Hand-over after the visit to an online home-appliance brand

They want a slim round robot vacuum with two spinning mop pads, sold with a washing station they already have. It is a mid-priced product: cost matters on every part, but returns cost them more. Volume is 300,000 a year.

**Getting around**
- Clean under furniture with a 90 mm gap.
- At most 390 mm across on open floor, bristles aside, to pass between chair legs; at most 4 kg.
- Travel at 0.25 m/s or more and cross 15 mm door sills.

**Cleaning**
- At least 20 kPa sealed suction, 200 ml of dust and 60 ml of water on board.
- Sweep room corners to within 10 mm. Mop to within 5 mm of a wall on at least one side.
- Carry wet pads at least 8 mm clear of carpet.

**Power**
- 14.4 V battery, 75 W at most, 3.3 hours at standard suction.

**Parcels and returns**
- It travels by courier with its battery inside. It must arrive truly switched off and survive 80 cm drops in its carton.
- Wound-up hair is their main complaint. Customers must clear hair and change wear parts at home without tools.
- Household safety to IEC 60335-2-2.

**The station (fixed)**
- It charges at 20 V, 2 A through two contacts at the robot's rear, each at least 25 x 8 mm, 97 mm between centres, 65 mm above the floor.
- It fills water through a 15 mm port on the centreline, 39.5 mm up, between two guide pockets, 70 mm wide in all.
- It sucks dust down through a 28 x 16 mm port on the centreline, centred 137 mm ahead of the robot's rear end.
- Its wash tray takes two 126 mm pads, 128 mm between centres, 80 mm ahead of the rear end.

Processes and suppliers are open.

The designer's answer:

**1. What the brief fixes first**

The station sets the rear face, the pads' places and the dust port, so the bin must sit over that port, just behind the wheel axle. I design for 3.5 kg, about 35 N, and take all 35 N on one wheel as the worst static case. Energy is 28 W x 3.3 h = 92 Wh. That takes eight 18650 cells (14.4 V x 6.4 Ah); four would give half.

**2. Getting under a 90 mm gap**

A lidar turret on the roof is the usual answer. The head is 14.6 mm high, so on an 80 mm body it would reach about 95 mm, and it would stand proud in a dropped carton. I put the lidar inside, behind a dark window in the bumper. The highest point is then the bumper's rim at 81 mm. The price is a view of about 130 degrees forward, so the robot must turn to see behind itself.

The bin drops in from above under a magnetic lid. A rear drawer would collide with the contacts and the water port. The battery lies ahead of the roller, with the main board above it.

**3. Reaching the wall and the corner**

A round body leaves the corner out of reach. With the side brush fixed inside the outline, its tips stop about 30 mm short. On an arm that swings 45 degrees they come within about 2 mm.

The right pad swings 60 degrees, which puts its cloth 5 mm beyond the bumper's side. A pad fixed there would always snag furniture and leave 56 mm between the pads. Swinging opens that strip only along walls, and the next lane covers it.

Each arm rides on a motor-driven sector and is held to it by a spring, so it gives way at a wall instead of loading the gears. The brush arm's spring is of 0.5 mm wire and pulls with 5.4 N at 12.9 mm from the pivot, or 70 N mm. The pad arm's 0.4 mm wire would give about 35 N mm there, no more than the brush's assumed drag. Pushed right in, the brush arm takes about 130 N mm, within the swing motor's 200.

**4. Lifting wet pads without two more motors**

A lift motor per pad would be simple but adds two motors and two drivers. Instead, the pad motor does the lifting. A cross pin in the spindle rides on a cam sleeve with two helical ramps, and a wrap spring brakes the sleeve. Mopping slips the brake; reversing the motor grips it, and the pin climbs 9 mm. I estimate 45 N mm at the ramps against 100 N mm of grip, still to be tested.

**5. Wheels that follow the floor**

The gear case is itself the swing arm, pivoting on the motor's axis, so the heavy motor hardly moves. The wheel sits 52.6 mm from the pivot and drops 52.6 x sin 28° = 25 mm. The suspension spring pulls with about 9.7 N on a 33 mm horn, which gives 9.7 x 33 / 52.6 = 6 N at the wheel.

The wheel runs in two 686 bearings 6.2 mm apart. With 35 N on the tyre the nearer one carries 35 x 9.5 / 6.2 = 54 N, far below its static rating of about 440 N.

**6. One gear train, used again and again**

Wheels, pads and side brush share three spur stages, 12:48, 12:48 and 12:44, or 58.7:1. The roller's 6.5:1 train shares the first gear. One first-gear tool thus serves 1.8 million gears a year. Torques below assume 0.9 per mesh.

| Axis | Needs | Has |
|---|---|---|
| Wheel | 35 N x 0.25 drag / 2 x 33 mm = 0.14 N m | 6 mN m x 58.7 x 0.73 = 0.26 N m |
| Pad | 3 N x 44 mm, friction 1 = 0.13 N m | 5 mN m x 58.7 x 0.73 = 0.21 N m |
| Side brush | 0.5 N x 70 mm = 0.035 N m | 2 mN m x 58.7 x 0.73 = 0.086 N m |
| Pad swing | drawn in against the spinning pad's drag, 0.13 N m | 60 mN m x 44/12 x 0.9 = 0.20 N m |
| Roller | to be tested on carpet | 11 mN m x 6.5 x 0.73 = 0.05 N m |

**7. Hair, dust and air**

The 38 mm roller has V-shaped rubber blades that lead hair to the middle. Its guard unclips by hand and the roller lifts out. Dished wheels shield their bearings from hair. The side brush pulls off by hand too: its soft hub snaps over a 4.4 mm knob on the shaft, and stretches by a quarter to pass it. A screw would ask for a screwdriver whenever hair winds up there.

The roller floats on a hinged frame, 6 degrees up and 2 down, joined to the bin by a folded EPDM sleeve. Air then passes the bin, a mesh, a pleated filter, the blower and a foam block. A bulkhead separates the blower's suction side from its exhaust.

**8. Materials and processes at 300,000 a year**

- **Chassis and bottom cover:** injection moulded in PC-ABS V0, because they enclose the battery. The front floor is 2.5 mm thick and the rear deck 3 mm; tall walls get 0.6 degrees of draft and most others 1 degree. Tall screw posts are cored from below.
- **Shell, lid, bumper, housings, roller frame:** moulded ABS.
- **Gear cases, brackets, caster fork:** moulded PA6-GF30 for stiffness. Cases part at the joint face, and one half holds motor and gear pins, so that half sets the centres.
- **Gears:** acetal and nylon alternate; the drive motors' pinions are brass. Slides in the mould form the knob on the brush gear's shaft.
- **Windows and bin:** polycarbonate. **Tank:** polypropylene, welded.
- **Axles and pivots:** cold-headed steel. **Spindles:** stainless, since they work just above the wet pads.
- **Gaskets, flaps, mesh, pads:** die cut, so all are flat.
- **Bought:** motors, blower, pump, battery pack, lidar, camera, sensors, bearings, filter, screws.

**9. Leads and hoses**

The main board's plugs sit round its edge. Leads and hoses skirt the bin well in moulded forks, with slack at each moving module. The blower's lead leaves its chamber through a rubber bung. The dock's and the switches' plugs have series of their own, so neither fits a motor's or sensor's socket.

**10. Order of assembly**

1. Build the wheel, roller, brush and mop modules.
2. Fit inserts, floor sensors, speaker and caster to the chassis.
3. Add the roller module, then the wheels and their housings.
4. Add blower, tank and pump.
5. Mount pad drives, brush arm, swing motors and bumper levers.
6. Fit main board, lidar, camera and rear panel; plug the leads.
7. Plug in the button's lead, screw on the top shell from below, then add the bumper.
8. Add battery, bottom cover, roller, guard, brush, pads, bin and lid.

For service the battery comes out from below after four screws.

**11. Check against the brief**

- **90 mm gap:** met, 81 mm.
- **390 mm across:** met on open floor, with both arms in. The body is 351 x 352 mm, and it measures about 368 mm over the side brush's soft roots. Along a wall it grows to about 392 mm over the swung pad and 400 mm over the swung brush's roots.
- **4 kg:** met on the 3.5 kg estimate; to be weighed.
- **0.25 m/s:** met, 87 rpm on a 66 mm tyre gives 0.30 m/s.
- **15 mm sills:** missed on paper with the pads on, otherwise to be tested. The bumper's underside clears 18 mm and ramps lead on to the caster wheel, but the side brush's soft hub hangs 3 mm above the floor, and the lifted pads clear only 9 mm. While the caster wheel, 120 mm ahead of the drive axle, stands on the sill, the pads' rear edges 158 mm behind that axle sink 15 x 158 / 120 = 20 mm; 11 mm more lift would make the body about 92 mm high, too much for the gap. So may customers take the pads off, with their plates, where sills are that high?
- **20 kPa:** missed on paper with everything at full rating, otherwise to be tested. The blower is rated at 25 kPa, but the seals will leak a little, and the 75 W limit below takes more. With all else at full rating the blower gets 26.5 W, for about 25 x (26.5 / 55)^(2/3) = 15 kPa; with pads and pump off it gets 44.5 W, for about 22 kPa. As 20 kPa takes 55 x (20 / 25)^(3/2) = 39 W, the other loads must shed 13 W or the blower must do more per watt. Or does the buyer need 20 kPa only with the pads lifted?
- **200 ml dust:** not shown yet. The gross volume would do, 147 x 45 x 44 mm less 33 ml of filter stack is about 258 ml. Only about 110 ml of that lies below the inlet, so how full it packs is to be tested; if under 200 ml, the inlet must sit higher.
- **60 ml water:** met, 17 cm² x 40 mm is about 68 ml.
- **Corners within 10 mm:** to be tested. The tips reach to about 2 mm on the right, and the arm's spring holds it out with about 70 N mm, twice the drag assumed above; the drag itself is still to be measured on a running brush. The price is a firmer touch on walls, 70 / 45 = 1.6 N at the brush. There is no brush on the left.
- **Mopping within 5 mm of a wall:** met on the right, where the cloth stands 5 mm beyond the bumper and so touches the wall.
- **8 mm over carpet:** to be tested. The lift is 9 mm, so wheels that sink more than 1 mm into the pile use up the margin, and the brake's grip is unproven. Deeper sinking calls for taller ramps on the cam sleeve.
- **14.4 V, 3.3 h:** the voltage is met by four cells in series, the run time isn't shown. 92 Wh / 28 W = 3.3 h leaves nothing for losses or ageing, and the 28 W is assumed. The draw at standard suction must be worked out load by load and then measured, and cells of 3.4 Ah chosen for a 6% reserve, which at 98 Wh keeps the pack under the courier's 100 Wh line.
- **75 W:** to be tested. Blower, roller, wheels and pads at full rating add up to 93 W, and still to 77 W without the pads, so the controller reads the pack's voltage and current and slows the blower to stay within 75 W. Roller, wheels and pads take 38 W at full rating, and side brush, pump, processor, lidar and camera another 10.5 W. That leaves the blower at most 75 - 48.5 = 26.5 W of its 55 W, and so less suction.
- **Arrives switched off:** met by a slide switch under the lid, which turns off the transistor that feeds all but the charger. Whether its knob stays put in a drop is to be tested.
- **80 cm drops, IEC 60335-2-2:** to be tested. For the courier, the 92 Wh pack is under the 100 Wh line for eased carriage, but needs its UN 38.3 test report.
- **No tools for wear parts:** missed for the battery, behind four screws, for the caster wheel, whose pin is pressed in and so keeps wound-up hair in too, and for the tyres, whose wheels are pressed on their axles. Roller, side brush, pads and filter meet it; how firmly the brush's knob holds is to be tested. Two things have still to be worked out: a clip in the fork that lets the caster wheel's pin go by hand but holds it at sills, and hand latches for the battery cover that hold in a drop. Would the buyer leave worn tyres to a service shop? The model below has neither clip nor latches yet, and its release waits for both and for the buyer's answers on the sills, the suction and the tyres.
- **Station interfaces:** met, with contacts of 25 x 8.4 mm, 97 mm apart and 65 mm up; a 15 mm water port 39.5 mm up, between pockets 70 mm wide in all; a 28 x 16 mm dust port 137 mm ahead of the rear end; and 126 mm pads, 128 mm apart and 80 mm ahead of it.
- **Cost:** not costed; parts and tools must be priced before release. Eight drive and swing motors are probably the main burden.

Two more points stay open. A 2 mm strip between the pads stays dry in a straight pass, so the lanes must overlap. The suction sleeve resists the roller's float, so I expect the frame's weight alone to follow only about 1 mm of its 1.4 mm drop; a softer fold has to be worked out.

design.py (build123d, millimetres) builds the pieces and their assembly, and ends with product, the parts list, where each made piece names the folder of its shop programs. Its other words: bodies: what moves as one, the first standing still; joins: how the copies of a body hold; joints: a tree, each at 0 in the pose drawn; stops: copies that meet at the end of a range; couples: gears, screws, belts and cables; followers: pushed along until they touch; rolls: how it runs on the floor; springs: their two ends; cables: drawn only; order: each copy with the way it comes from, and how far; show: about six seconds of the product at work; along: threaded on before the wire is fixed; bends: pressed aside as the other moves; yearly: how many are made in a year; spec: the ratings, loads, sizes and flows of such a product; drives: what moves each axis. Part 1 of 5:

FILE: design.py
"""Slim round robot vacuum with two spinning mop pads. It stands on its wheels; forward is +y."""

from math import acos, asin, atan2, cos, degrees, dist, hypot, pi, radians, sin, sqrt, tan

from build123d import *


# Moulding rules and fasteners
HULL = 2.5  # walls of the large mouldings
WALL = 2
THIN = 1.6
DRAFT = 1
STEEP = 0.6  # draft of tall walls
PLAY = 0.2
PRESS = 0.06  # on the diameter, of rings and bushes in plastic
BOSS_D, PILOT, CLEAR, SCREW_L = 6.2, 2.3, 3.3, 9.5  # for ST2.9 thread-forming screws
SMALL_BOSS_D, SMALL_PILOT, SMALL_CLEAR, SMALL_L = 4.8, 1.7, 2.5, 6.5  # for ST2.2

# Top shell
BODY_R, TOP, SKIRT = 175, 80, 23
CEILING = TOP - HULL
BROW_AT, BROW_R, LEDGE_R, LEDGE = (0, 2.5), 151.5, 161.5, 77  # the step under the bumper's band
VALANCE, CHEEK = 70, 11  # lower edge of the front wall, and where the full wall ends
SHOULDER, NOTCH_ANGLE = (152.5, 6.8), 30
LID_W, LID_FRONT, LID_REAR, LID_R, LID_GAP = 228.5, 45, -72, 30, 0.35
GROOVE, RECESS = 10.5, 75.5  # finger groove behind the lid, floor of the recess
GEAR_RELIEF, GEAR_RELIEF_DEPTH = (-93, -72, 37, 50), 0.7  # under that floor, for the roller's gear case as it rises
POWER_SWITCH_AT, POWER_SWITCH, KNOB, KNOB_TRAVEL, SWITCH_WELL = (37, 35), (12.7, 6.7, 6.4), (3, 9), 2.2, (20, 12, 72.5)  # under the lid
LID_MAGNETS, MAGNET_D, MAGNET_H = [(98, -8), (-98, -8)], 6, 2
SHELL_SCREWS, SHELL_BOSS_Z = [(60, -153), (-60, -153), (161, -27), (-161, -27), (94, 78), (-94, 78), (-74, 130)], 66
GRILLE_Y, GRILLE_Z, GRILLE_PITCH, GRILLE_SLOTS, GRILLE_SLOT = (-140, -122), 31, 4.5, 7, 2.4

# Button
BUTTON_AT, BUTTON_ARM, BUTTON_W, SURROUND_W = (0, 100), 33.7, 10.2, 12.6
SURROUND_FOOT, BUTTON_BOARD_Z, SMALL_BOARD_T, TACT_H, BUTTON_TRAVEL, BUTTON_PLAY = 76.3, 71.3, 1.2, 1.9, 0.25, 0.3
BUTTON_SCREWS = [(16, 92), (-16, 92)]

# Bumper
BUMPER_AT, BUMPER_R, BUMPER_TOP, BUMPER_FOOT = (0, 1.5), 175.5, 81, 20
BAND_R, BAND_TOP, BAND_UNDER, BUMPER_END = 156, 79.6, 77.5, (156.3, 11.3)
RELIEF_FROM, RELIEF_TO, RELIEF_DEPTH = 38, 53, 1.2
BUMPER_TRAVEL, BUMPER_SWAY = 3.5, 1
FRONT_WINDOW = (-58, 58, 33, 70)
SIDE_WINDOW, SIDE_BEZEL, RETURN_X, END_FOOT = (19, 64, 44, 62), (20.5, 47, 48.5, 60.5), 165, 24.5  # the bumper's ends turn in as far as RETURN_X
BRUSH_SLOT_AT, BRUSH_SLOT_W, BRUSH_SLOT_TOP = 52, 68, 39.5
BRUSH_LIP_W, BRUSH_LIP_H = 11, 2  # the raised lip round that slot
STRIP_R, STRIP_SCREW_R, STRIP_BOSS_TOP = 159.5, 171.2, BUMPER_FOOT + 6.8
LONG_STRIP, SHORT_STRIP = (69.5, 165, (72.5, 92, 115, 138, 160)), (15, 36, (20, 26.5, 33))
GUIDE_PEG, GUIDE_PEG_D, BUFFERS_AT, BUFFER_TOP = (0, 161), 4.6, (84, 96), 29.5

# Rear panel
PANEL_W, PANEL_TOP, WINDOW_FOOT, PANE = 137, 74, 55.5, 1.5
CONTACT_X, CONTACT_W, CONTACT_H, CONTACT_Z, CONTACT_T, CONTACT_R = 48.5, 25, 10, 65, 0.4, 1.5
CONTACT_LEG_W, CONTACT_GRIP, CONTACT_TAB = 6, 2.95, 2.2
PORT_Z, PORT_D, PORTS_W, PORTS_H, POCKET_X, POCKET_DEPTH = 39.5, 15, 70, 16.5, 10, 8
DOCK_BOARD_Y, DOCK_SCREWS = -163, [(20, 64), (-20, 64)]
VALVE_D, VALVE_L, PANEL_BACK = 8, 12.9, 170.85  # a rib of the chassis backs the valve

# The three-stage spur train of the wheels, pads and side brush
# Its frame: the output on the z axis, the motor along +x with its face on z = 0.
PRESSURE_ANGLE, SHIFT, BACKLASH = 20, 0.3, 0.05
MODULES, PINION_TEETH, WHEEL_TEETH = (0.5, 0.6, 0.7), 12, (48, 48, 44)
SECOND_AT = MODULES[2] * (PINION_TEETH + WHEEL_TEETH[2]) / 2
FIRST_AT = SECOND_AT + MODULES[1] * (PINION_TEETH + WHEEL_TEETH[1]) / 2
FIRST_CENTRES = MODULES[0] * (PINION_TEETH + WHEEL_TEETH[0]) / 2
MOTOR_AT = FIRST_AT + FIRST_CENTRES
PLATE_T, LOWER_LAYER, UPPER_LAYER, ROOM_TOP, CASE_TOP = 2, (2.6, 7.8), (8.2, 12), 12.6, 14.4
CASE_R, CASE_MOTOR_R, CASE_WALL, CASE_EARS = 18.4, 15, 1.7, [(-21, 0), (42, 18.2), (42, -18.2)]
GEAR_PIN_D, GEAR_PIN_L, GEAR_PIN_Z, PINION_Z, PINION_L = 2, 16, -2, 2.4, 5
PINION_BORE, ROLLER_PINION_BORE = 2, 2.3  # one reamed, one drilled; pressed on the knurls of the motors' shafts
MOTOR_370 = dict(can=24.4, length=30.8, boss=6.4, shaft=2, knurl=2.02, screws=17, thread=3)
MOTOR_385 = dict(can=27.7, length=37.8, boss=10, shaft=2.3, knurl=2.35, screws=16, thread=2.5)
MOTOR_2424 = dict(MOTOR_370, length=24)
MOTOR_SHAFT_L, ENCODER_L, TERMINAL_L = 9, 7, 3
BEARING_686, BEARING_6800 = (6, 13, 5), (10, 19, 5)

# Swing drives of the right pad and the side brush
SWING_MODULE, SECTOR_TEETH, SECTOR_T, SECTOR_HALF, SLEEVE_L, SLEEVE_D, TUBE_D = 0.8, 44, 3, 36.8, 15.7, 8.4, 12
SWING_CENTRES = SWING_MODULE * (PINION_TEETH + SECTOR_TEETH) / 2
MOP_LEAD, BRUSH_LEAD = (count * 360 / SECTOR_TEETH for count in (4, 3))  # a pinion starts so many teeth from its sector's middle
SECTOR_PEG_R, SECTOR_PEG_AT, SECTOR_PEG_L, MOP_PEG_R, BRUSH_PEG_R, ARM_PEG_LAG, PEG_D = 13, -44, 6.3, 19, 30, 57, 2.6
STOP_R, STOP_HALF, SLOT_PLAY = (6.6, 10.5), 10, 0.7  # the last at each side of an arm's nose, in its slot
PIVOT_D, PIVOT_HEAD_D, PIVOT_HEAD_H, LONG_PIVOT_L, SHORT_PIVOT_L, PIVOT_SINK = 5, 10, 2.5, 21.5, 12.6, 2.5  # shoulder screws: the journal's length sets the end play
PIVOT_THREAD, PIVOT_SOCKET, INSERT = (3, 0.5, 5), (3, 2), (4, 4)  # M3 x 0.5 and its length; 3 mm hexagon key; heat-set insert M3
BRACKET_T, BRACKET_SEAT, GEAR_MOTOR_SCREWS, GEAR_MOTOR_L, SWING_PINION_L, PINION_FLANGE = 1.8, 1.4, 9, 21, 4.2, (11.8, -0.2, 0.7)
SMALL_SPRING_D, MOP_SPRING_WIRE, BRUSH_SPRING_WIRE = 3.6, 0.4, 0.5

# Drive wheels
WHEEL_R, WHEEL_W, RIM_R, LUGS, LUG_H, TRACK = 33, 18, 27.5, 16, 2.2, 240
ARM_X, WHEEL_DROP = TRACK / 2 + WHEEL_W / 2 + 1, 28  # face of the motor plate; degrees of suspension
AXLE_D, AXLE_TIP_D, AXLE_HEX, AXLE_HEAD, AXLE_END = 6, 5.5, 8, (4, 7.5), -18.5  # the knurled tip passes through the bearings
WHEEL_BEARINGS = (-3, -9.2)
JOURNAL_D, JOURNAL_FROM, JOURNAL_TO, TRUNNION_D = 28, -20.7, -24.5, 8
HORN_TIP, HORN_R, HORN_Z = (7.5, 33), 3.5, (6, 9.5)  # from the pivot
ARCH, ARCH_CORNER = (109, 145.7, -35.5, 70), (131.5, -24)  # the outer rear corner is cut off, for the swung pad's motor
ROOF, WHEEL_SCREWS = 56, [(151, -12), (103.7, 22), (116, 75.3), (137, 75.3)]
SPRING_X, SPRING_POST_Y, SUSPENSION_SPRING_D, SUSPENSION_WIRE, SPRING_POST_D = ARM_X + sum(HORN_Z) / 2, -22, 6.5, 0.7, 4
SWITCH, SWITCH_PINS, PLUNGER_OUT, SWITCH_PRESS = (12.8, 6.5, 5.8), 6.5, 1, 0.8  # it trips at 0.5
DROP_SWITCH, NOSE_R, STUD_L, STUD_HEAD = (SPRING_X, 37.3), 2, 2.8, (3.5, 0.9)

# Bumper levers
LEVER_AT, LEVER_Z, LEVER_T, LEVER_HUB_H, LEVER_TIP_R, LEVER_TIP_AT = (126, 62), 62.2, 3, 9.8, 3, 38
LEVER_REACH = BUMPER_R - HULL - LEVER_TIP_R - 0.5
LEVER_TIP = (LEVER_REACH * cos(radians(LEVER_TIP_AT)), BUMPER_AT[1] + LEVER_REACH * sin(radians(LEVER_TIP_AT)))
LEVER_TAIL, LEVER_FINGER, LEVER_SPRING_Z = (127, 47), (113.8, 62), 67.6
RETURN_SPAN, RETURN_SPRING_WIRE, LEVER_RANGE = 16, 0.45, (-0.5, 9)
LEVER_ANCHOR = (LEVER_TAIL[0] - RETURN_SPAN, LEVER_TAIL[1])
BUMP_SWITCH = (LEVER_FINGER[0], LEVER_FINGER[1] + 1.5 + PLUNGER_OUT - SWITCH_PRESS + SWITCH[1] / 2)  # pressed at rest: a bump lets it go

# Caster
CASTER_AT, CASTER_TRAIL, CASTER_WHEEL_R, CASTER_WHEEL_W, CASTER_R, CASTER_ROOF, CASTER_PIN = (0, 126), 6, 12, 14, 22, 32, (3, 24)
CASTER_KNURL = (3.03, 4)  # at one end of the pin
CASTER_TOP, SKID_FOOT, SKID_ANGLE = 41.8, (2.4, 3.5), 35  # the fork's skids lead a sill from the chassis' ramp to the wheel

# Roller and its floating frame
ROLLER_AT, ROLLER_R, TUNNEL_R, FRAME_X, FRAME_FOOT = (7, 19), 19, 20, (-75, 98), 6.2  # (y, z)
FLOAT_AT, FLOAT, FLOAT_PIN_D, FLOAT_ARMS, CAP_SCREW = (48, 20), 6, 4, [(-24, 1), (64, -1)], 11.5  # arms: x, and the way the pin points
FLOAT_DOWN, DUCT_WALL, DUCT_GRIP, DUCT_FOLD, DUCT_LIP = 2, 0.9, 0.1, 10.5, 2.5  # degrees by which the frame follows a hollow; the duct's wall, stretch, fold and lip
ROLLER_TRAIN_AT, IDLER_TEETH, ROLLER_TEETH, ROLLER_CASE_R, ROLLER_EARS = 49.5, 38, 26, (13, 15.5), [(-15.6, 0), (38, 17.6), (38, -17.6)]
IDLER_AT = MODULES[1] * (IDLER_TEETH + ROLLER_TEETH) / 2
ROLLER_FIRST_AT = IDLER_AT + MODULES[1] * (IDLER_TEETH + PINION_TEETH) / 2
ROLLER_PINION_TEETH = 16
ROLLER_MOTOR_AT = ROLLER_FIRST_AT + MODULES[0] * (ROLLER_PINION_TEETH + WHEEL_TEETH[0]) / 2
FRAME_SCREW_R, FRAME_SCREWS_AT = 24.4, (100, -10)
ROLLER_HEX, ROLLER_TUBE_D, ROLLER_TUBE_WALL, ROLLER_TUBE_Z, BLADES, BLADE_T, BLADE_TWIST = 6, 18, 1.5, (-155, -6), 4, 1.4, 22
ROLLER_PIN, ROLLER_BUSH, END_CAP, END_CAP_X, SPIGOT_L = (3, 16), (3, 6, 4), 24, (82, 90), 8
MOUTH, HOOD_END, FOLD_Y = (-36, 36, -6.5, 6), -13, (-12, -16)
GUARD_Z, GUARD_WINDOW, LATCH_X, LATCH_W, LATCH_Z = 4.2, (-69.5, 79, -7.5, 21.5), (-48, 48), 16, 20
CATCH_AT, GUARD_RAMP, RAMP_ANGLE = TUNNEL_R + THIN + 1.15, (22, 41), 21  # the guard's front rises into the belly
INLET_Z = (46, 58.5)

# Side brush
BRUSH_AT, BRUSH_Z, BRUSH_TRAIN_AT, BRUSH_PIVOT, BRUSH_SWING = (97, 113), 34.4, 168, (64, 143.5), 45
BRUSH_EARS, BRUSH_PINION_AT, BRUSH_BUSH, BRUSH_SQUARE, BRUSH_NOSE = [(-21, 0), (65, 12.5), (42, -18.2)], -45, (8, 12, 8), 5.6, 21.8
BRUSH_SECTOR_Z, BRUSH_BRACKET_Z, BRUSH_BRACKET_SCREWS = 43.9, 46.6, [(106, 89), (114, 84)]
HUB_D, HUB_Z, ROOT_Z, ROOT_W = 24, (3.2, 10.6), (4, 9.4), 6.2
HUB_SNAP = (3.4, 4.4)  # neck and head of the shaft's knob, over which the soft hub snaps
ROOTS = [[(94, 119), (107, 136.5), (130, 139.4)], [(102, 117), (110, 128.5), (121, 131.5)]]  # middle lines, from the hub out
TUFTS = [[(125, 140.5), (148.8, 133.1), (166, 124.4)], [(117, 131.8), (134, 125.6), (149, 114.8)]]
TUFT_W, TUFT_T, TUFT_Z, TUFT_DROOP = (3.2, 6.6), 2.2, 7.7, 22  # straight, the tufts would reach 10 and 7 below the floor

# Mop pads
PAD_AT, PAD_D, PAD_T, PAD_HOLE, FRINGE, PAD_LIFT = (64, -95), 126, 4, 28, 60, 9
TAPE_R, TAPE_HOLE, WATER_HOLES, DRAIN_W, KERB_T, KERB_H = 59, 11, 12, 3, 1.3, 3.5
TAPE_T, PAD_PLATE_R, PAD_RIM_R, PAD_RIM_TOP, TROUGH = 0.5, 56, 61, 10.5, (22, 40)
DRAIN_R = TROUGH[1] - (KERB_T + DRAIN_W) / 2  # at the foot of the outer kerb, where the spin throws the water
MOP_Z, MOP_TRAIN_AT, LEFT_MOP_TRAIN_AT, MOP_PIVOT, MOP_SWING = 53, 2, 160, (92, -49), 60  # swung, the cloth stands 5 beyond the bumper
MOP_PINION_AT, MOP_SECTOR_Z, MOP_BRACKET_Z, MOP_BRACKET_SCREWS = 70, 36.4, 42.2, [(85, -26), (102.5, -16.5)]
MOP_TUBE_FOOT = MOP_SECTOR_Z + SECTOR_T + 0.15 - MOP_Z
LEFT_MOP_PEG, MOP_SCREW = (40, 32), (22, 21.5)  # the left drive stands on a peg and one screw
SPINDLE_D, SPINDLE_Z, STEM_HEX, STEM_L, STEM_MAGNET = 10, (11, 45.2), 6, 10, (4, 2)
MOP_RIB_T, MOP_RIB_H = 2.2, 4.5  # from the pivot to the spindle, for the push that plugs a pad in
MOP_BUSH, MOP_NOSE, MOP_FLOOR, CAM_BORE_R = (10, 14, 7), 26, 37.7, 12.4
CAM_BASE, RAMP_R, RAMP_FROM, RAMP_TO, CAM_TURN, CROSS_PIN = 2, (7.2, 10.6), 7, 132, 140, (2, 20)
CROSS_HOLE = CROSS_PIN[0] - 0.02  # grips the ISO 8734 m6 pin
PAD_DROP, CAM_BACK = 1.5, 21.5  # a pad follows the floor down so far; the cam's turn from its start until it takes the pad off a level floor
CAM_UP = CAM_TURN - CAM_BACK
CROSS_PIN_Z, PAD_SPRING_D, PAD_SPRING_WIRE, PAD_SPRING_TOP = MOP_FLOOR + 0.1 + CAM_BASE + PAD_DROP + CROSS_PIN[0] / 2, 8, 0.5, 6.2
DRUM_R, DRUM_H, BRAKE_WIRE, BRAKE_TURNS, BRAKE_PITCH, TANG_BEND, TANG_L = 11.3, 3, 0.7, 3, 0.75, 1.2, 1.8
SPINDLE_SEAL, NOZZLES = (10, 14, 3), [(91, -75), (-85, -75), (-141.5, -88.6)]  # over the two pads' troughs, and the tank's overflow

# Bin, blower and water
BIN_GAP, BIN_TOP, BIN_LATCH = 0.7, 71.5, (-46, -34, 61)
OUTLET, FILTER, MESH_FRAME_T, EMPTYING_PORT = (-37, 37, 38, 64), (82, 40, 7), 1.6, (-14, 14, -46, -30)
GASKET_T, GASKET_GAP, MESH_T = 1.5, 1, 0.5  # foam, free and squeezed
FILTER_STACK = GASKET_GAP + FILTER[2] + MESH_T + MESH_FRAME_T
HANDLE_AT, HANDLE_X, HANDLE_REACH, HANDLE_PIN = (-58, 75.3), 60, 30, (2, 8)
BLOWER_AT, BLOWER_D, BLOWER_Z, CHAMBER_R, CHAMBER_TOP = (0, -110), 64, (27.5, 54.5), 34.5, 68
EXHAUST_Y, SNOUT, SEAL_X, FOAM_X = (-141, -121), (-138, -124, 30, 51), -38, (-86, -76)
BLOWER_SCREWS, BLOWER_LUGS = [(45.5, -76.5), (-45.5, -76.5), (36, -131), (-76, -147.8)], [(39, -79), (-39, -79), (28, -126), (-76, -140)]
TANK = [(-81, -24), (-105, -24), (-105, -40), (-162, -40), (-153, -68), (-134, -68), (-124, -59), (-81, -59)]
TANK_TOP, TANK_WALL, TANK_SCREWS, TANK_BARBS = 67, 1.5, [(-93, -19.3), (-148, -72.7)], [(-137.5, -68, 61), (-95, -59, 29.5), (-141.5, -68, 72)]  # inlet, outlet, overflow
PROBE_AT, PROBE_D, BUNG_D = (-151, -49), 6, 14  # the blower's plug passes through the bung's hole
PUMP, PUMP_Z, PUMP_SCREWS, PUMP_BARBS = (44, 82, -139, -127), (29, 50), [(50, -143), (74, -143)], (47, 52.5, 58)

# Chassis
BELLY, FLANGE, DECK, DECK_TOP, BELLY_R, FLANGE_R, FRONT_R, FRONT_X = 11, BUMPER_FOOT + 0.3, 22.5, 25.5, 135, 152, 164.5, 161  # sills pass under the bumper, and meet the ramp between the two radii
APRON, APRON_Z, APRON_R = (38, 67.5), 16, 161  # between these bearings the floor stays low, under the brush arm
FLOOR, DECK_R = BELLY + HULL, BODY_R - HULL - 0.25
FRONT_RIMS, REAR_RIMS = [(72, 114, 30), (113, 151.5, 58), (159, 165, 58), (28.5, 38, 42)], [(-62, -14, 48), (216, 224.4, 36)]  # (from, to, top)
ANTENNA_X, ANTENNA = -42, (102, 132, 35, 43)
# Ribs, each as (from, to, top)
RIBS = [
    ((3, 48), (43, 48), 54), *(((x, 43.5), (x, 58), 50) for x in (3, 23, 43)), ((-70, 43.5), (-29, 43.5), 36), ((69, 43.5), (88, 43.5), 36),
    *(((x, 43.5), (x, 58), 34) for x in (-62, -40, 72)), ((75, 78), (94, 78), 50), ((-69, 78), (-94, 78), 50), ((94, 78), (109, 69), 32), ((-94, 78), (-109, 69), 32),
    ((ANTENNA_X, 98), (ANTENNA_X, 134), 44), ((-74, 130), (-81, 143), 50), ((-126, 71), (-126, 105), 32), ((126, 71), (126, 84), 32), ((0, 98), (0, 102.5), 30),
    ((-60, -153), (60, -153), 50), ((0, -145.5), (0, -153), 46), ((90, -121), (120, -121), 33), ((100, -121), (100, -137.5), 32),
]
WELL_X, WELL_FRONT, WELL_REAR, WELL_CORNER, WELL_TOP, TALL_WALL = 76, -21, -71, 11, 72, 2.1
ROLLER_OPENING = (-93, 99.5, -18.5, GUARD_RAMP[1] + 1)
BATTERY, BATTERY_Y, BATTERY_WELL, BATTERY_ROOF = (134, 37.4, 37.8), 78.2, (-67.9, 74, 58.9, 97.5), 52.5
BOTTOM_COVER, COVER_SCREWS = (-79, 85, 59.1, 97.3), [(x, y) for x in (-74, 80) for y in (66, 90)]
HEADER_AT, HEADER, BLADE_PITCH, BLOWER_LEAD = (54, 76), (8, 16, 2), 5, (14, -92)  # the pack plugs onto its header as it goes in
TOWER_D, TOWER_BORE = 10.4, 7.2

# Boards and sensors
BOARD_Z, BOARD_T, PLUG_Z, BEND = 60, 1.6, 64, 3.4
BOARD = [(-70, 60), (-16, 60), (-16, 10), (66, 10), (66, 100), (-70, 100)]
BOARD_SCREWS = [(-64, 66), (-64, 92), (60, 92), (43, 48), (3, 48)]
# The main board's plugs: (x, y on its edge, bearing of the mouth, series, pins)
# The dock and the switches each have a series of their own, so that their leads cannot be swapped with a pad motor's or a sensor's.
PLUGS = {
    "left switches": (-54, 100, 90, "ZH", 3), "left cliff": (-44, 100, 90, "GH", 3), "speaker": (-34.5, 100, 90, "GH", 2), "carpet": (-25, 100, 90, "GH", 3),
    "left front cliff": (-15, 100, 90, "GH", 3), "lidar": (6.5, 100, 90, "GH", 4), "camera": (17.5, 100, 90, "GH", 4),
    "right front cliff": (28, 100, 90, "GH", 3), "brush": (38, 100, 90, "PH", 2),
    "brush swing": (66, 81.4, 0, "GH", 6), "right switches": (66, 69.9, 0, "ZH", 3), "right wheel": (66, 40.3, 0, "PH", 6), "right side": (66, 25.5, 0, "GH", 5),
    "pad swing": (58.9, 10, -90, "GH", 6), "right pad": (44.6, 10, -90, "PH", 5), "pump": (32.8, 10, -90, "GH", 2), "blower": (21.9, 10, -90, "Micro-Fit", 4),
    "dock": (8, 10, -90, "EH", 5), "left pad": (-7.8, 10, -90, "PH", 5), "tank": (-16, 25.5, 180, "GH", 3), "button": (-16, 35.5, 180, "GH", 4),
    "roller": (-16, 49, 180, "XH", 2), "left wheel": (-70, 79, 180, "PH", 6),
}
MICRO_FIT_PEG = (3, 5.15)  # Molex 43045: the peg's hole, and how far it lies behind the mouth
PROCESSOR_AT, PROCESSOR, SINK, SINK_FINS, SINK_BASE = (-38, 77), (40, 25, 2.4), (32, 24, 11), 8, 2.5
ANTENNA_SOCKET = (PROCESSOR_AT[0] + 18.2, PROCESSOR_AT[1] + 9)
BUTTON_BOARD, DOCK_BOARD = (-20, 20, 87, 108), (-40, 40, 57, 71)
BUTTON_PLUG, DOCK_PLUG, DOCK_PADS = (0, 87), (-30.5, 61), [(-37, 68), (37, 68)]
CLIFF, CLIFF_Z, CLIFFS = (20, 8, 12), 23.5, [(30, 148.5, 0), (-30, 148.5, 0), (155.5, 25, 90), (-155.5, 25, 90)]
CARPET_AT, CARPET_D, SPEAKER_AT, SPEAKER_D, SPEAKER_Z = (-58, 113), 14, (-90, 106), 28, 23.5
LIDAR_AT, LIDAR_Z, LIDAR_D, LIDAR_SCREWS = (0, 138), 46, 36, [(14, 114), (-14, 114)]
CAMERA_Y, CAMERA_Z, CAMERA_SCREWS = 153, 38, [(47, 152), (-47, 152)]
WALL_SENSOR_Z, WALL_SENSOR_SCREW = 46, (153.3, 46)

# Forks into which hoses and leads are pressed, each as (place, bearing of the run, gap)
COVER_FORKS, COVER_FORK_TOP = [((-60, -131), 149, 4), ((-33, -130.5), 157, 4), ((0, -116), 162, 4)], 75.5
TANK_FORK, HOUSING_FORK, WELL_FORK, DOME_FORKS = ((-121, -49), 56, 2.6), ((123, 22), 0, 1.4), ((82, -20), 90, 3), [((21.2, 125), 90, 1.8), ((-21.2, 125), 90, 1.4)]
PRONG = (4, 1.6)

CUT, KEEP = Mode.SUBTRACT, Mode.INTERSECT
STANDING, HANGING = (Align.CENTER, Align.CENTER, Align.MIN), (Align.CENTER, Align.CENTER, Align.MAX)
ACROSS = Plane.YZ  # sketch (y, z), depth +x
ASTERN = Plane.XZ  # sketch (x, z), depth -y


def polar(radius, angle, about=(0, 0)):
    return about[0] + radius * cos(radians(angle)), about[1] + radius * sin(radians(angle))


def turned_about(point, angle, about=(0, 0)):
    dx, dy = point[0] - about[0], point[1] - about[1]
    return polar(hypot(dx, dy), degrees(atan2(dy, dx)) + angle, about)


def both(*points):
    """The points on the right, then their mirror images on the left."""
    return [*points, *((-p[0], *p[1:]) for p in points)]


def facing(angle, about=(0, 0)):
    """An upright plane whose depth runs outward at that bearing."""
    return Plane((*about, 0), (*polar(1, angle + 90), 0), (*polar(1, angle), 0))


def drafted(outline, start, end, draft=DRAFT, plane=Plane.XY):
    """The outline at depth start, carried to depth end; it narrows by the draft on the way."""
    face, way = outline.faces()[0], Vector(0, 0, end - start)
    solid = Solid.extrude(face.moved(Pos(0, 0, start)), way)
    if draft:
        sides = [f for f in solid.faces() if abs(f.normal_at().Z) < 0.5]
        solid = solid.draft(sides, Plane((0, 0, start), z_dir=way), draft)
    return solid.moved(plane.location)


def peg(at, diameter, start, end, draft=DRAFT, plane=Plane.XY):
    """A round boss, pin or core that has its diameter at depth start."""
    length, foot = abs(end - start), Plane((*at, start), z_dir=(0, 0, end - start))
    tip = diameter / 2 - length * tan(radians(draft))
    solid = Solid.make_cone(diameter / 2, tip, length, foot) if draft else Solid.make_cylinder(diameter / 2, length, foot)
    return solid.moved(plane.location)


def pilot(at, mouth, end, diameter=PILOT, plane=Plane.XY):
    """The hole for a thread-forming screw."""
    return peg(at, diameter + 0.05, mouth, end, STEEP, plane)


def seat(at, diameter, start, end, land=5.5):
    """A bore that is true for its land, and opens from there toward its mouth."""
    way = 1 if end > start else -1
    mouth = diameter / 2 + (abs(end - start) - land) * tan(radians(DRAFT))
    return revolved([(0, start), (diameter / 2, start), (diameter / 2, start + way * land), (mouth, end), (0, end)], at)


def outline_of(points, radius=0):
    with BuildSketch() as sketch:
        face = Face(Wire.make_polygon([(*p, 0) for p in points]))
        add(face if face.normal_at().Z > 0 else -face)
        if radius:
            fillet(sketch.vertices(), radius)
    return sketch.sketch


def frame(x0, x1, y0, y1, radius=0):
    (x0, x1), (y0, y1) = sorted((x0, x1)), sorted((y0, y1))
    return outline_of([(x0, y0), (x1, y0), (x1, y1), (x0, y1)], radius)


def slab(x0, x1, y0, y1, start, end, draft=DRAFT, radius=0, plane=Plane.XY):
    return drafted(frame(x0, x1, y0, y1, radius), start, end, draft, plane)


def rib(a, b, thickness, start, end, draft=STEEP, plane=Plane.XY):
    side = degrees(atan2(b[1] - a[1], b[0] - a[0])) + 90
    corners = [polar(s * thickness / 2, side, p) for p, s in ((a, -1), (b, -1), (b, 1), (a, 1))]
    return drafted(outline_of(corners), start, end, draft, plane)


def link(a, ra, b, rb):
    """Two circles and the tangents between them."""
    way = degrees(atan2(b[1] - a[1], b[0] - a[0]))
    spread = degrees(acos((ra - rb) / dist(a, b)))
    with BuildSketch() as sketch:
        with BuildLine():
            ThreePointArc(polar(ra, way + spread, a), polar(-ra, way, a), polar(ra, way - spread, a))
            Line(polar(ra, way - spread, a), polar(rb, way - spread, b))
            ThreePointArc(polar(rb, way - spread, b), polar(rb, way, b), polar(rb, way + spread, b))
            Line(polar(rb, way + spread, b), polar(ra, way + spread, a))
        make_face()
    return sketch.sketch


def arc_band(inner, outer, first, last, about=(0, 0), round_ends=False):
    middle, half = (first + last) / 2, (outer - inner) / 2
    with BuildSketch() as sketch:
        with BuildLine():
            for radius in (inner, outer):
                ThreePointArc(*(polar(radius, a, about) for a in (first, middle, last)))
            for angle, turn in ((first, -90), (last, 90)):
                ends = polar(inner, angle, about), polar(outer, angle, about)
                if round_ends:
                    ThreePointArc(ends[0], polar(half, angle + turn, polar(inner + half, angle, about)), ends[1])
                else:
                    Line(*ends)
        make_face()
    return sketch.sketch


def grown(outline, amount):
    with BuildSketch() as sketch:
        add(outline)
        offset(amount=amount, kind=Kind.INTERSECTION)
    return sketch.sketch


def hexagon(across_flats):
    return outline_of([polar(across_flats / sqrt(3), a) for a in range(0, 360, 60)])


def revolved(profile, about=(0, 0), seam=0):
    """A profile of (radius, z) turned about an upright axis."""
    section = Face(Wire.make_polygon([(*polar(r, seam, about), z) for r, z in profile]))
    return Solid.revolve(section, 360, Axis((*about, 0), (0, 0, 1)))


def less(solid, *cutters):
    return solid.cut(*cutters).solids()


def fork(at, bearing, gap, foot, top, floor=None):
    """Two prongs that hold a hose or lead between them; a tall fork is solid up to its floor."""
    (length, thick), place = PRONG, Pos(*at) * Rot(0, 0, bearing)
    floor = floor or foot
    half = gap / 2 + thick + (top - foot) * tan(radians(STEEP))
    return [place * s for s in less(slab(-length / 2, length / 2, -half, half, foot, top, STEEP), slab(-length, length, -gap / 2, gap / 2, floor, top + 1, -STEEP))]


def pivot_seat(at, top):
    """It centres a pivot's journal, over the insert on which the shoulder is drawn tight."""
    floor = top - PIVOT_SINK
    return [peg(at, PIVOT_D + 0.05, floor, top + 0.1, 0), peg(at, INSERT[0], top, floor - INSERT[1] - 1.5, 0)]


def skin(radius, foot=SKIRT, about=(0, 0), seam=90):
    """The drafted round body that has this radius at its foot."""
    lean = tan(radians(STEEP))
    return revolved([(0, 0), (radius + foot * lean, 0), (radius - (100 - foot) * lean, 100), (0, 100)], about, seam)


def ahead_of(point):
    """All that lies ahead of the two slanted lines through the point and its mirror image."""
    outer, inner = polar(60, -NOTCH_ANGLE, point), polar(-20, -NOTCH_ANGLE, point)
    return outline_of([outer, (outer[0], 220), (-outer[0], 220), (-outer[0], outer[1]), (-inner[0], inner[1]), inner])


def shell_plan():
    with BuildSketch() as plan:
        Circle(BODY_R)
        add(ahead_of(SHOULDER), mode=CUT)
        with Locations(BROW_AT):
            add(Face(Wire.make_circle(BROW_R)), rotation=-90)
        fillet([v for v in plan.vertices() if abs(v.X) > BODY_R - 5], 4)
        fillet([v for v in plan.vertices() if abs(abs(v.X) - BROW_R) < 2], 4)
    return plan.sketch


def y_outline(width):
    with BuildSketch() as y:
        with Locations(BUTTON_AT):
            with PolarLocations(BUTTON_ARM / 2, 3, 30):
                SlotCenterToCenter(BUTTON_ARM, width)
        fillet([v for v in y.vertices() if dist((v.X, v.Y), BUTTON_AT) < width], 11 - width / 2)
    return y.sketch


def recess(extra, floor):
    """The lid's recess; its rear wall slopes, as the finger groove."""
    half, front, rear = LID_W / 2 + LID_GAP + extra, LID_FRONT + LID_GAP + extra, LID_REAR - GROOVE - LID_GAP - extra
    levels = [(TOP + 0.1 - extra, 0, 0), (floor, 0.15, 4.5)]
    return Solid.make_loft([frame(-half + side, half - side, rear + aft, front - side, LID_R + extra).wire().moved(Pos(0, 0, z)) for z, side, aft in levels], ruled=True)


def gear_relief():
    return slab(*GEAR_RELIEF, RECESS - HULL - 1, RECESS - HULL + GEAR_RELIEF_DEPTH, 10, 3)


def switch_well(extra):
    """The finger's room round the power switch's knob."""
    (x, y), (length, width, floor) = POWER_SWITCH_AT, SWITCH_WELL
    return slab(x - length / 2 - extra, x + length / 2 + extra, y - width / 2 - extra, y + width / 2 + extra, RECESS + 0.1 - extra, floor - extra, 15, 4 + extra)


def grille_slots():
    heights = [GRILLE_Z + k * GRILLE_PITCH for k in range(GRILLE_SLOTS)]
    return [slab(*GRILLE_Y, z, z + GRILLE_SLOT, -127, -98, STEEP, 1, ACROSS) for z in heights]


def shell_openings():
    """Behind the bumper, and for the rear panel."""
    return [slab(-200, 200, CHEEK, 200, SKIRT - 1, VALANCE, STEEP), slab(-PANEL_W / 2 - 0.7, PANEL_W / 2 + 0.7, -200, -150, SKIRT - 1, PANEL_TOP + 0.1, STEEP)]


def shell_inside(wall):
    return [drafted(grown(shell_plan(), -wall), SKIRT, TOP - wall, STEEP), peg(BROW_AT, 2 * (LEDGE_R - wall), SKIRT, LEDGE - wall, STEEP)]


def make_top_shell():
    with BuildPart() as shell:
        add(drafted(shell_plan(), SKIRT, TOP, STEEP))
        fillet(shell.edges().group_by(Axis.Z)[-1], 1)
        add(less(peg(BROW_AT, 2 * LEDGE_R, SKIRT, LEDGE, STEEP), slab(-200, 200, -200, -4, 0, 90, 0)))
        add(shell_inside(HULL), mode=CUT)
        add(shell_openings(), mode=CUT)
        add([recess(WALL, RECESS - HULL), *(peg(at, MAGNET_D + 3, RECESS - 1, RECESS - MAGNET_H - 1.5) for at in LID_MAGNETS)])
        add([recess(0, RECESS), drafted(well_plan(0.3), RECESS - 3, RECESS + 1, -DRAFT), slab(-WELL_X - 2, WELL_X + 2, BIN_LATCH[0] - 1, BIN_LATCH[1] + 1, RECESS - 3, RECESS + 1, -DRAFT)], mode=CUT)
        add(switch_well(THIN))
        (x, y), half = POWER_SWITCH_AT, KNOB[0] / 2 + 0.6
        add([gear_relief(), switch_well(0), slab(x - half - KNOB_TRAVEL / 2, x + half + KNOB_TRAVEL / 2, y - half, y + half, BOARD_Z, RECESS, 0, 0.5)], mode=CUT)
        add([peg(at, BOSS_D + 0.4, CEILING, SHELL_BOSS_Z) for at in SHELL_SCREWS])
        add([rib(at, polar(PANEL_BACK, degrees(atan2(at[1], at[0]))), 1.5, CEILING, PANEL_TOP - 4, 2) for at in SHELL_SCREWS[:2]])  # back the rear panel against the station's push
        add([peg(at, SMALL_BOSS_D, CEILING, BUTTON_BOARD_Z + SMALL_BOARD_T) for at in BUTTON_SCREWS])
        add([pilot(at, SHELL_BOSS_Z, CEILING - 0.3) for at in SHELL_SCREWS], mode=CUT)
        add([pilot(at, BUTTON_BOARD_Z, CEILING + 0.8, SMALL_PILOT) for at in BUTTON_SCREWS], mode=CUT)
        add([peg(at, MAGNET_D + 0.1, RECESS - MAGNET_H - 0.1, TOP, 0) for at in LID_MAGNETS], mode=CUT)
        add([drafted(y_outline(SURROUND_W + 0.3), CEILING - 1, TOP + 1, 0), *grille_slots()], mode=CUT)
    return shell.part


def make_lid():
    half = LID_W / 2
    with BuildPart() as lid:
        add(slab(-half, half, LID_REAR, LID_FRONT, CEILING, TOP, DRAFT, LID_R))
        fillet(lid.edges().group_by(Axis.Z)[-1], 0.6)
        rim = [slab(-half + a, half - a, LID_REAR + 3 + a, LID_FRONT - a, CEILING, RECESS, draft, LID_R - a) for a, draft in ((0.3, DRAFT), (1.5, -DRAFT))]
        add(less(*rim))  # stands on the floor of the recess
        add([peg(at, MAGNET_D + 2.6, CEILING, RECESS + 0.1) for at in LID_MAGNETS])
        add([peg(at, MAGNET_D + 0.1, RECESS, RECESS + 0.2 + MAGNET_H, 0) for at in LID_MAGNETS], mode=CUT)
    return lid.part


def make_button_surround():
    with BuildPart() as surround:
        add(drafted(y_outline(SURROUND_W + 4), SURROUND_FOOT, CEILING))
        add(drafted(y_outline(SURROUND_W + 0.2), CEILING, TOP))
        add(drafted(y_outline(BUTTON_W + 0.45), SURROUND_FOOT, TOP), mode=CUT)
    return surround.part


def make_button():
    """It stands on the switch; the play over its flange keeps the switch from being held down."""
    flange = SURROUND_FOOT - BUTTON_PLAY
    foot = flange - 1.2
    with BuildPart() as button:
        add(drafted(y_outline(BUTTON_W + 0.1), flange, TOP))
        fillet(button.edges().group_by(Axis.Z)[-1], 0.4)
        add(drafted(y_outline(BUTTON_W + 3), foot, flange))  # keeps it under the surround
        add(drafted(y_outline(BUTTON_W - 2.5), foot, TOP - 1.5), mode=CUT)
        add(peg(BUTTON_AT, 2.2, TOP - 1.5, BUTTON_BOARD_Z + SMALL_BOARD_T + TACT_H))  # presses the switch
    return button.part


def bumper_skin(depth):
    return skin(BUMPER_R - depth, BUMPER_FOOT, BUMPER_AT, -90)


def strip_screws(*strips):
    return [polar(STRIP_SCREW_R, a, BUMPER_AT) for strip in strips for a in strip[2]]


def front_opening(extra=0):
    x0, x1, z0, z1 = FRONT_WINDOW
    return slab(x0 - extra, x1 + extra, z0 - extra, z1 + extra, 155, 180, DRAFT, 6 + extra, facing(90))


def side_opening(extra=0):
    y0, y1, z0, z1 = SIDE_WINDOW
    return slab(y0 - extra, y1 + extra, z0 - extra, z1 + extra, BUMPER_R + 1, BUMPER_R - 20, DRAFT, 2.5 + extra, ACROSS)


def make_bumper():
    with BuildSketch() as plan:
        with Locations(BUMPER_AT):
            Circle(BUMPER_R - (BUMPER_TOP - BUMPER_FOOT) * tan(radians(STEEP)))
            Circle(BAND_R, mode=CUT)
        add(ahead_of(BUMPER_END), mode=KEEP)
        ends = [v for v in plan.vertices() if v.Y < BUMPER_END[1] + 1 and abs(v.X) < BAND_R + 2]
        fillet(ends, 4)
        fillet(plan.vertices().group_by(Axis.Y)[0], 2.5)
    inside, lean = BUMPER_R - HULL, tan(radians(STEEP))
    rim = inside - (BUMPER_TOP - BUMPER_FOOT) * lean
    room = [(0, 0), (inside + BUMPER_FOOT * lean, 0), (rim + 0.05, BAND_UNDER - 0.5), (BAND_R - 2, BAND_UNDER + 0.05), (0, BAND_UNDER + 0.05)]
    dish = [(BAND_R - 0.5, BAND_TOP - 1.4), (BAND_R + 2, BAND_TOP), (rim - 1, BAND_TOP), (rim + 0.6, BUMPER_TOP + 0.1), (BAND_R - 0.5, BUMPER_TOP + 0.1)]
    slot, toward_brush = BRUSH_SLOT_W / 2, facing(BRUSH_SLOT_AT, BUMPER_AT)
    brush_slot = lambda more: outline_of([(-slot - 8 - more, 5), (slot + 8 + more, 5), (slot + more, BRUSH_SLOT_TOP + more), (-slot - more, BRUSH_SLOT_TOP + more)], 5 + more)
    lip = revolved([(inside + 1, BUMPER_FOOT), (BUMPER_R + BRUSH_LIP_H, BUMPER_FOOT), (BUMPER_R + BRUSH_LIP_H - 0.4, BRUSH_SLOT_TOP + 5), (inside + 1.5, BRUSH_SLOT_TOP + BRUSH_LIP_W)], BUMPER_AT, -90)
    corners = [polar((x - BUMPER_END[0]) / cos(radians(NOTCH_ANGLE)), -NOTCH_ANGLE, (BUMPER_END[0], BUMPER_END[1] + y)) for x, y in ((RETURN_X, -3), (180, -3), (180, 2.8), (RETURN_X, 2.8))]
    returns = [drafted(outline_of([(side * x, y) for x, y in corners]), BAND_UNDER + 1, 0, STEEP) for side in (1, -1)]
    with BuildPart() as bumper:
        add(drafted(plan.sketch, BUMPER_TOP, BUMPER_FOOT, -STEEP))
        fillet(bumper.edges().group_by(Axis.Z)[-1], 0.7)
        add([*less(revolved(room, BUMPER_AT, -90), *returns), revolved(dish, BUMPER_AT, -90)], mode=CUT)
        add((lip & drafted(brush_slot(BRUSH_LIP_W), 160, 180, 0, toward_brush)).solids())
        for first in (RELIEF_FROM, 180 - RELIEF_TO):
            add(drafted(arc_band(BAND_R - 2, BAND_R + RELIEF_DEPTH, first, first + RELIEF_TO - RELIEF_FROM, BUMPER_AT), BAND_UNDER - 1, BUMPER_TOP, 0), mode=CUT)
        add([peg(at, SMALL_BOSS_D + 0.6, STRIP_BOSS_TOP, BUMPER_FOOT) for at in strip_screws(LONG_STRIP, SHORT_STRIP)])
        add([pilot(at, BUMPER_FOOT, STRIP_BOSS_TOP - 1.2, SMALL_PILOT) for at in strip_screws(LONG_STRIP, SHORT_STRIP)], mode=CUT)
        add(drafted(outline_of([(-5, END_FOOT), (-5, 10), (24, 10), (24, BUMPER_FOOT - 1), (10, END_FOOT)]), -190, 190, 0, ACROSS), mode=CUT)  # the ends rise to the skirt
        add(drafted(brush_slot(0), 160, 180, 0, toward_brush), mode=CUT)
        add([front_opening(), side_opening()], mode=CUT)
    return bumper.part


def pane(opening, sunk):
    """A window that fills its opening, with a flange glued to the bumper's inside."""
    with BuildPart() as window:
        add(opening(-0.15))
        add(bumper_skin(sunk), mode=KEEP)
        add((opening(3) & bumper_skin(HULL + 0.05)).solids())
        add(bumper_skin(HULL + 1.25), mode=CUT)
    return window.part


def make_front_window():
    return pane(front_opening, 0.1)


def make_side_window():
    y0, y1, z0, z1 = SIDE_BEZEL
    bezel = [slab(y0 + k, y1 - k, z0 + k, z1 - k, BUMPER_R - 12, BUMPER_R, 0, 3 - k, ACROSS) for k in (0, 1)]
    with BuildPart() as window:
        add(pane(side_opening, 1))
        add(less((bezel[0] & bumper_skin(0.5)).solid(), bezel[1], bumper_skin(1.5)))  # frames the wall sensor's field
    return window.part


def bumper_strip(strip, guide):
    foot = BUMPER_FOOT - WALL
    with BuildPart() as part:
        add(drafted(arc_band(STRIP_R, BUMPER_R, *strip[:2], BUMPER_AT), BUMPER_FOOT, foot, 12))
        if guide:
            add([peg(GUIDE_PEG, 9, BUMPER_FOOT, foot, 12), peg(GUIDE_PEG, GUIDE_PEG_D, BUMPER_FOOT, FLANGE + HULL + 0.2, 0)])
            add(peg(GUIDE_PEG, 2, foot, FLANGE + 0.8), mode=CUT)
        with Locations(*(Pos(*at, foot) * Rot(180, 0, 0) for at in strip_screws(strip))):
            CounterSinkHole(SMALL_CLEAR / 2, 2, WALL, 90)
    return part.part


def make_long_strip():
    return bumper_strip(LONG_STRIP, True)


def make_short_strip():
    return bumper_strip(SHORT_STRIP, False)


def contact_plane(side):
    """On the flat seat of a charging contact, facing out."""
    bearing = -90 + side * degrees(asin(CONTACT_X / BODY_R))
    return facing(bearing).offset(BODY_R - 1.1)


def contact_slots():
    """For the contacts' legs, which stand square to their seats."""
    heights = [CONTACT_Z + s * (CONTACT_H - CONTACT_T) / 2 for s in (1, -1)]
    return [slab(x - 4.1, x + 4.1, z - 0.5, z + 0.5, 150, 180, 0, 0, ASTERN) for x in (CONTACT_X - 0.9, 0.9 - CONTACT_X) for z in heights]


def contact_pad(side, extra):
    """It reaches from the panel through the window."""
    x, half, rise = side * (CONTACT_X - 0.3), CONTACT_W / 2 - 0.1 + extra, CONTACT_H / 2 + 0.4 + extra
    return slab(x - half, x + half, CONTACT_Z - rise, CONTACT_Z + rise, 160, 176, STEEP, 1, ASTERN)

def make_rear_panel():
    half, floor = PANEL_W / 2, BODY_R - POCKET_DEPTH
    z0, z1 = PORT_Z - PORTS_H / 2, PORT_Z + PORTS_H / 2

    def band(x0, x1, low, high, outer, inner):
        return less((slab(x0, x1, low, high, 150, 176, STEEP, 0, ASTERN) & skin(BODY_R - outer)).solid(), skin(BODY_R - inner))

    def pockets(extra):
        tubs = [slab(s * (POCKET_X - extra), s * (PORTS_W / 2 + extra), z0 - extra, z1 + extra, BODY_R, floor - extra, 7, 3 + extra, ASTERN) for s in (1, -1)]
        return [*tubs, peg((0, PORT_Z), PORT_D + 2 * extra, BODY_R, floor + 0.5 - extra, 16, ASTERN)]

    with BuildPart() as panel:
        add(band(-half - 0.2, half + 0.2, SKIRT - 0.2, WINDOW_FOOT + 0.1, 0, HULL))
        add(band(-half + 0.5, half - 0.5, WINDOW_FOOT - 2, PANEL_TOP, PANE + 0.05, PANE + WALL))  # behind the window
        for side in (1, -1):  # wings behind the shell's wall
            add([*band(side * (half - 4), side * (half + 5), DECK_TOP, PANEL_TOP - 0.5, HULL + 0.15, HULL + 1.9), *band(side * (half - 4), side * (half + 0.1), DECK_TOP, WINDOW_FOOT - 1, 1, HULL + 0.7)])
            add(less(contact_pad(side, 0), skin(BODY_R - PANE - 1), slab(-30, 30, 40, 90, 0, 20, 0, 0, contact_plane(side))))
        add([s for tub in pockets(1.5) for s in (tub & skin(BODY_R - 1)).solids()])
        add([peg((0, PORT_Z), VALVE_D + 3.4, floor, floor - 6, DRAFT, ASTERN), *(peg(at, SMALL_BOSS_D, BODY_R - 4.4, -DOCK_BOARD_Y, DRAFT, ASTERN) for at in DOCK_SCREWS)])
        add(pockets(0), mode=CUT)  # the refill port, between two guide pockets
        add([slab(s * 21, s * 31, PORT_Z - 1, z1 - 2, floor + 1, floor - 3, 0, 0, ASTERN) for s in (1, -1)], mode=CUT)  # for the station's catches
        add([peg((0, PORT_Z), VALVE_D - PRESS, floor + 1, floor - 7, STEEP, ASTERN), *(pilot(at, -DOCK_BOARD_Y, -DOCK_BOARD_Y + 6.5, SMALL_PILOT, ASTERN) for at in DOCK_SCREWS), *contact_slots()], mode=CUT)
        add(slab(-14, 14, 59.5, 68.5, 165, 176, DRAFT, 2, ASTERN), mode=CUT)  # for the docking receivers
    return panel.part


def make_rear_window():
    half = PANEL_W / 2
    with BuildPart() as window:
        add(slab(-half, half, WINDOW_FOOT - 0.1, PANEL_TOP, 158, 176, STEEP, 1.5, ASTERN))
        add(skin(BODY_R), mode=KEEP)
        add(skin(BODY_R - PANE), mode=CUT)
        add([contact_pad(side, 0.15) for side in (1, -1)], mode=CUT)
    return window.part


def toothed(module, count, shift):
    """An involute outline. Pinions (shift > 0) have a tooth on +x, wheels a gap."""
    pitch, angle = module * count / 2, radians(PRESSURE_ANGLE)
    base, tip, root = pitch * cos(angle), pitch + module * (1 + shift), pitch - module * (1.25 - shift)
    thickness = module * (pi / 2 + 2 * shift * tan(angle)) - BACKLASH

    def flank(radius, middle, side):
        rolled = acos(min(base / radius, 1))
        return polar(radius, middle + side * degrees(thickness / 2 / pitch + tan(angle) - angle - tan(rolled) + rolled))

    start = max(base, root) if base > root + 0.1 else root
    radii, edges = (start, 0.6 * start + 0.4 * tip, tip), []
    for k in range(count):
        middle = (k + (shift < 0) / 2) * 360 / count
        edges += [Edge.make_three_point_arc(*(flank(r, middle, side) for r in radii)) for side in (-1, 1)]
        edges += [Edge.make_line(flank(tip, middle, -1), flank(tip, middle, 1)), Edge.make_line(flank(root, middle, 1), flank(root, middle + 360 / count, -1))]
        if start > root:
            edges += [Edge.make_line(flank(root, middle, side), flank(start, middle, side)) for side in (-1, 1)]
    face = Face(Wire.combine(edges)[0])
    return face if face.normal_at().Z > 0 else -face


def teeth(module, count, shift, z0, z1):
    return drafted(toothed(module, count, shift), z0, z1, 0)


def ring_groove(inner, outer, start, end):
    return less(peg((0, 0), 2 * outer, start, end, 3), peg((0, 0), 2 * inner, start, end, -3))


def motor_pinion(count, bore):
    with BuildPart() as pinion:
        add(teeth(MODULES[0], count, SHIFT, 0, PINION_L))
        Hole(bore / 2)
    return pinion.part


def make_motor_pinion():
    return motor_pinion(PINION_TEETH, PINION_BORE)


def make_roller_pinion():
    return motor_pinion(ROLLER_PINION_TEETH, ROLLER_PINION_BORE)


def make_first_gear():
    low, high = LOWER_LAYER[0] + 0.4, LOWER_LAYER[1] - 0.8
    with BuildPart() as gear:
        add(teeth(MODULES[0], WHEEL_TEETH[0], -SHIFT, low, high))
        add(ring_groove(2.8, 9.6, low, high - THIN), mode=CUT)
        add([teeth(MODULES[1], PINION_TEETH, SHIFT, high, ROOM_TOP - 0.15), peg((0, 0), 5.4, low + 1, PLATE_T + 0.15)])
        Hole(GEAR_PIN_D / 2 + 0.05)
    return gear.part


def make_second_gear():
    low, high = UPPER_LAYER
    with BuildPart() as gear:
        add(teeth(MODULES[1], WHEEL_TEETH[1], -SHIFT, low, high))
        add(ring_groove(3, 11.6, high, low + THIN), mode=CUT)
        add([teeth(MODULES[2], PINION_TEETH, SHIFT, PLATE_T + 0.15, low), peg((0, 0), 5.6, high - 1, ROOM_TOP - 0.15)])
        Hole(GEAR_PIN_D / 2 + 0.05)
    return gear.part


def output_wheel(hub_r):
    """The last wheel of the train, cored between hub and rim."""
    low, high = LOWER_LAYER
    return less(teeth(MODULES[2], WHEEL_TEETH[2], -SHIFT, low, high), *ring_groove(hub_r, 12.4, low, low + 1.6), *ring_groove(hub_r, 12.4, high, high - 1.6))


def ear(at, length, start, end, radius=SMALL_BOSS_D / 2):
    """A screw lug that reaches back to the case."""
    axis = (min(max(at[0], 0), length), 0)
    root = polar(6, degrees(atan2(axis[1] - at[1], axis[0] - at[0])), at)
    return drafted(link(at, radius, root, radius + 0.3), start, end)


def gear_plate(length=MOTOR_AT, radii=(CASE_R, CASE_MOTOR_R), ears=CASE_EARS, pins=(FIRST_AT, SECOND_AT), motor=MOTOR_370, extras=()):
    """The half of a gear case that carries the motor and the gears' pins."""
    with BuildPart() as plate:
        add(drafted(link((0, 0), radii[0], (length, 0), radii[1]), PLATE_T, 0))
        add([*(ear(at, length, PLATE_T, 0) for at in ears), *(peg((x, 0), 4.1, 0, GEAR_PIN_Z - 1.1) for x in pins), *extras])
        with Locations(*ears):
            Hole(SMALL_CLEAR / 2)
        with Locations((length, 0)):
            Hole(motor["boss"] / 2 + 0.05, PLATE_T + 1)
        with Locations(*((length, s * motor["screws"] / 2) for s in (1, -1))):
            Hole(motor["thread"] / 2 + 0.15, PLATE_T + 1)
        add([peg((x, 0), GEAR_PIN_D - 0.02, GEAR_PIN_Z, PLATE_T, 0) for x in pins], mode=CUT)
    return plate.part


def gear_cover(length=MOTOR_AT, radii=(CASE_R, CASE_MOTOR_R), ears=CASE_EARS, pins=(FIRST_AT, SECOND_AT), extras=()):
    """The deep half of a gear case."""
    pin_top = GEAR_PIN_Z + GEAR_PIN_L + 0.1
    with BuildPart() as cover:
        add(drafted(link((0, 0), radii[0], (length, 0), radii[1]), PLATE_T, CASE_TOP, STEEP))
        fillet(cover.edges().group_by(Axis.Z)[-1], 1.2)
        add([*(ear(at, length, PLATE_T, PLATE_T + 6) for at in ears), *(peg((x, 0), 5, CASE_TOP, pin_top + 1.1, 10) for x in pins), *extras])
        add(drafted(link((0, 0), radii[0] - CASE_WALL, (length, 0), radii[1] - CASE_WALL), PLATE_T, ROOM_TOP, STEEP), mode=CUT)
        add([*(pilot(at, PLATE_T, PLATE_T + 6, SMALL_PILOT) for at in ears), *(peg((x, 0), GEAR_PIN_D + 0.04, PLATE_T, pin_top, 0) for x in pins)], mode=CUT)
    return cover.part


def swing_tube(at, z0, z1, stop_bearing, peg_r, peg_bearing, hand, peg_to):
    """The tube by which an arm rides on its sector, the fin that lies against the sector's stop, and the spring's peg."""
    fin = sorted(stop_bearing - hand * (STOP_HALF + a) for a in (0.1, 16))
    middle = PLATE_T / 2
    tube = [peg(at, TUBE_D, middle, z, STEEP) for z in (z0, z1)]
    return [*tube, drafted(arc_band(TUBE_D / 2 - 1, STOP_R[1], *fin, at), middle, z0, STEEP), peg(polar(peg_r, peg_bearing, at), PEG_D + 0.3, 0, peg_to)]


def make_sector():
    spring_peg = polar(SECTOR_PEG_R, SECTOR_PEG_AT)
    with BuildPart() as sector:
        add(teeth(SWING_MODULE, SECTOR_TEETH, -SHIFT, 0, SECTOR_T))
        add(drafted(outline_of([(0, 0), polar(30, -SECTOR_HALF - 4), polar(30, SECTOR_HALF + 4)]), 0, SECTOR_T, 0), mode=KEEP)
        add([peg((0, 0), 2 * STOP_R[1] + 0.4, 0, SECTOR_T, 0), peg(spring_peg, 6, 0, SECTOR_T, 0)])
        add([peg((0, 0), SLEEVE_D, SECTOR_T, SECTOR_T + SLEEVE_L, STEEP), peg(spring_peg, PEG_D, SECTOR_T, SECTOR_T + SECTOR_PEG_L)])
        add(drafted(arc_band(*STOP_R, 180 - STOP_HALF, 180 + STOP_HALF), SECTOR_T, SECTOR_T + 4, STEEP))
        Hole(PIVOT_D / 2 + 0.05)
    return sector.part


def d_shaft(play):
    with BuildSketch() as section:
        Circle(1.5 + play)
        with Locations((0, 2 + play)):
            Rectangle(4, 2, mode=CUT)
    return section.sketch


def make_swing_pinion():
    with BuildPart() as pinion:
        add(teeth(SWING_MODULE, PINION_TEETH, SHIFT, 0, SWING_PINION_L))
        add(peg((0, 0), *PINION_FLANGE, 0))  # lies over the sector, so that the pinion cannot drop off
        add(drafted(d_shaft(-0.02), PINION_FLANGE[1], SWING_PINION_L, 0), mode=CUT)
    return pinion.part


def swing_bracket(motor, turn, screws, outline, extras=()):
    """A rimmed plate that holds a gear motor over its sector."""
    with BuildPart() as bracket:
        add([drafted(outline, 0, BRACKET_T + 3), *extras])
        add(drafted(grown(outline, -1.2), BRACKET_T, BRACKET_T + 3, -DRAFT), mode=CUT)
        add(Pos(*motor) * Rot(0, 0, turn) * slab(-6.2, 6.2, -5.2, 5.2, BRACKET_T, BRACKET_T + 3, -DRAFT), mode=CUT)
        with Locations(*screws):
            Hole(CLEAR / 2)
        with Locations(motor):
            Hole(2.1)
        motor_screws = [polar(s * GEAR_MOTOR_SCREWS / 2, turn, motor) for s in (1, -1)]
        with Locations(*motor_screws):
            Hole(0.9)
        add([peg(at, 3.5, 0, BRACKET_T - BRACKET_SEAT, 0) for at in motor_screws], mode=CUT)
    return bracket.part
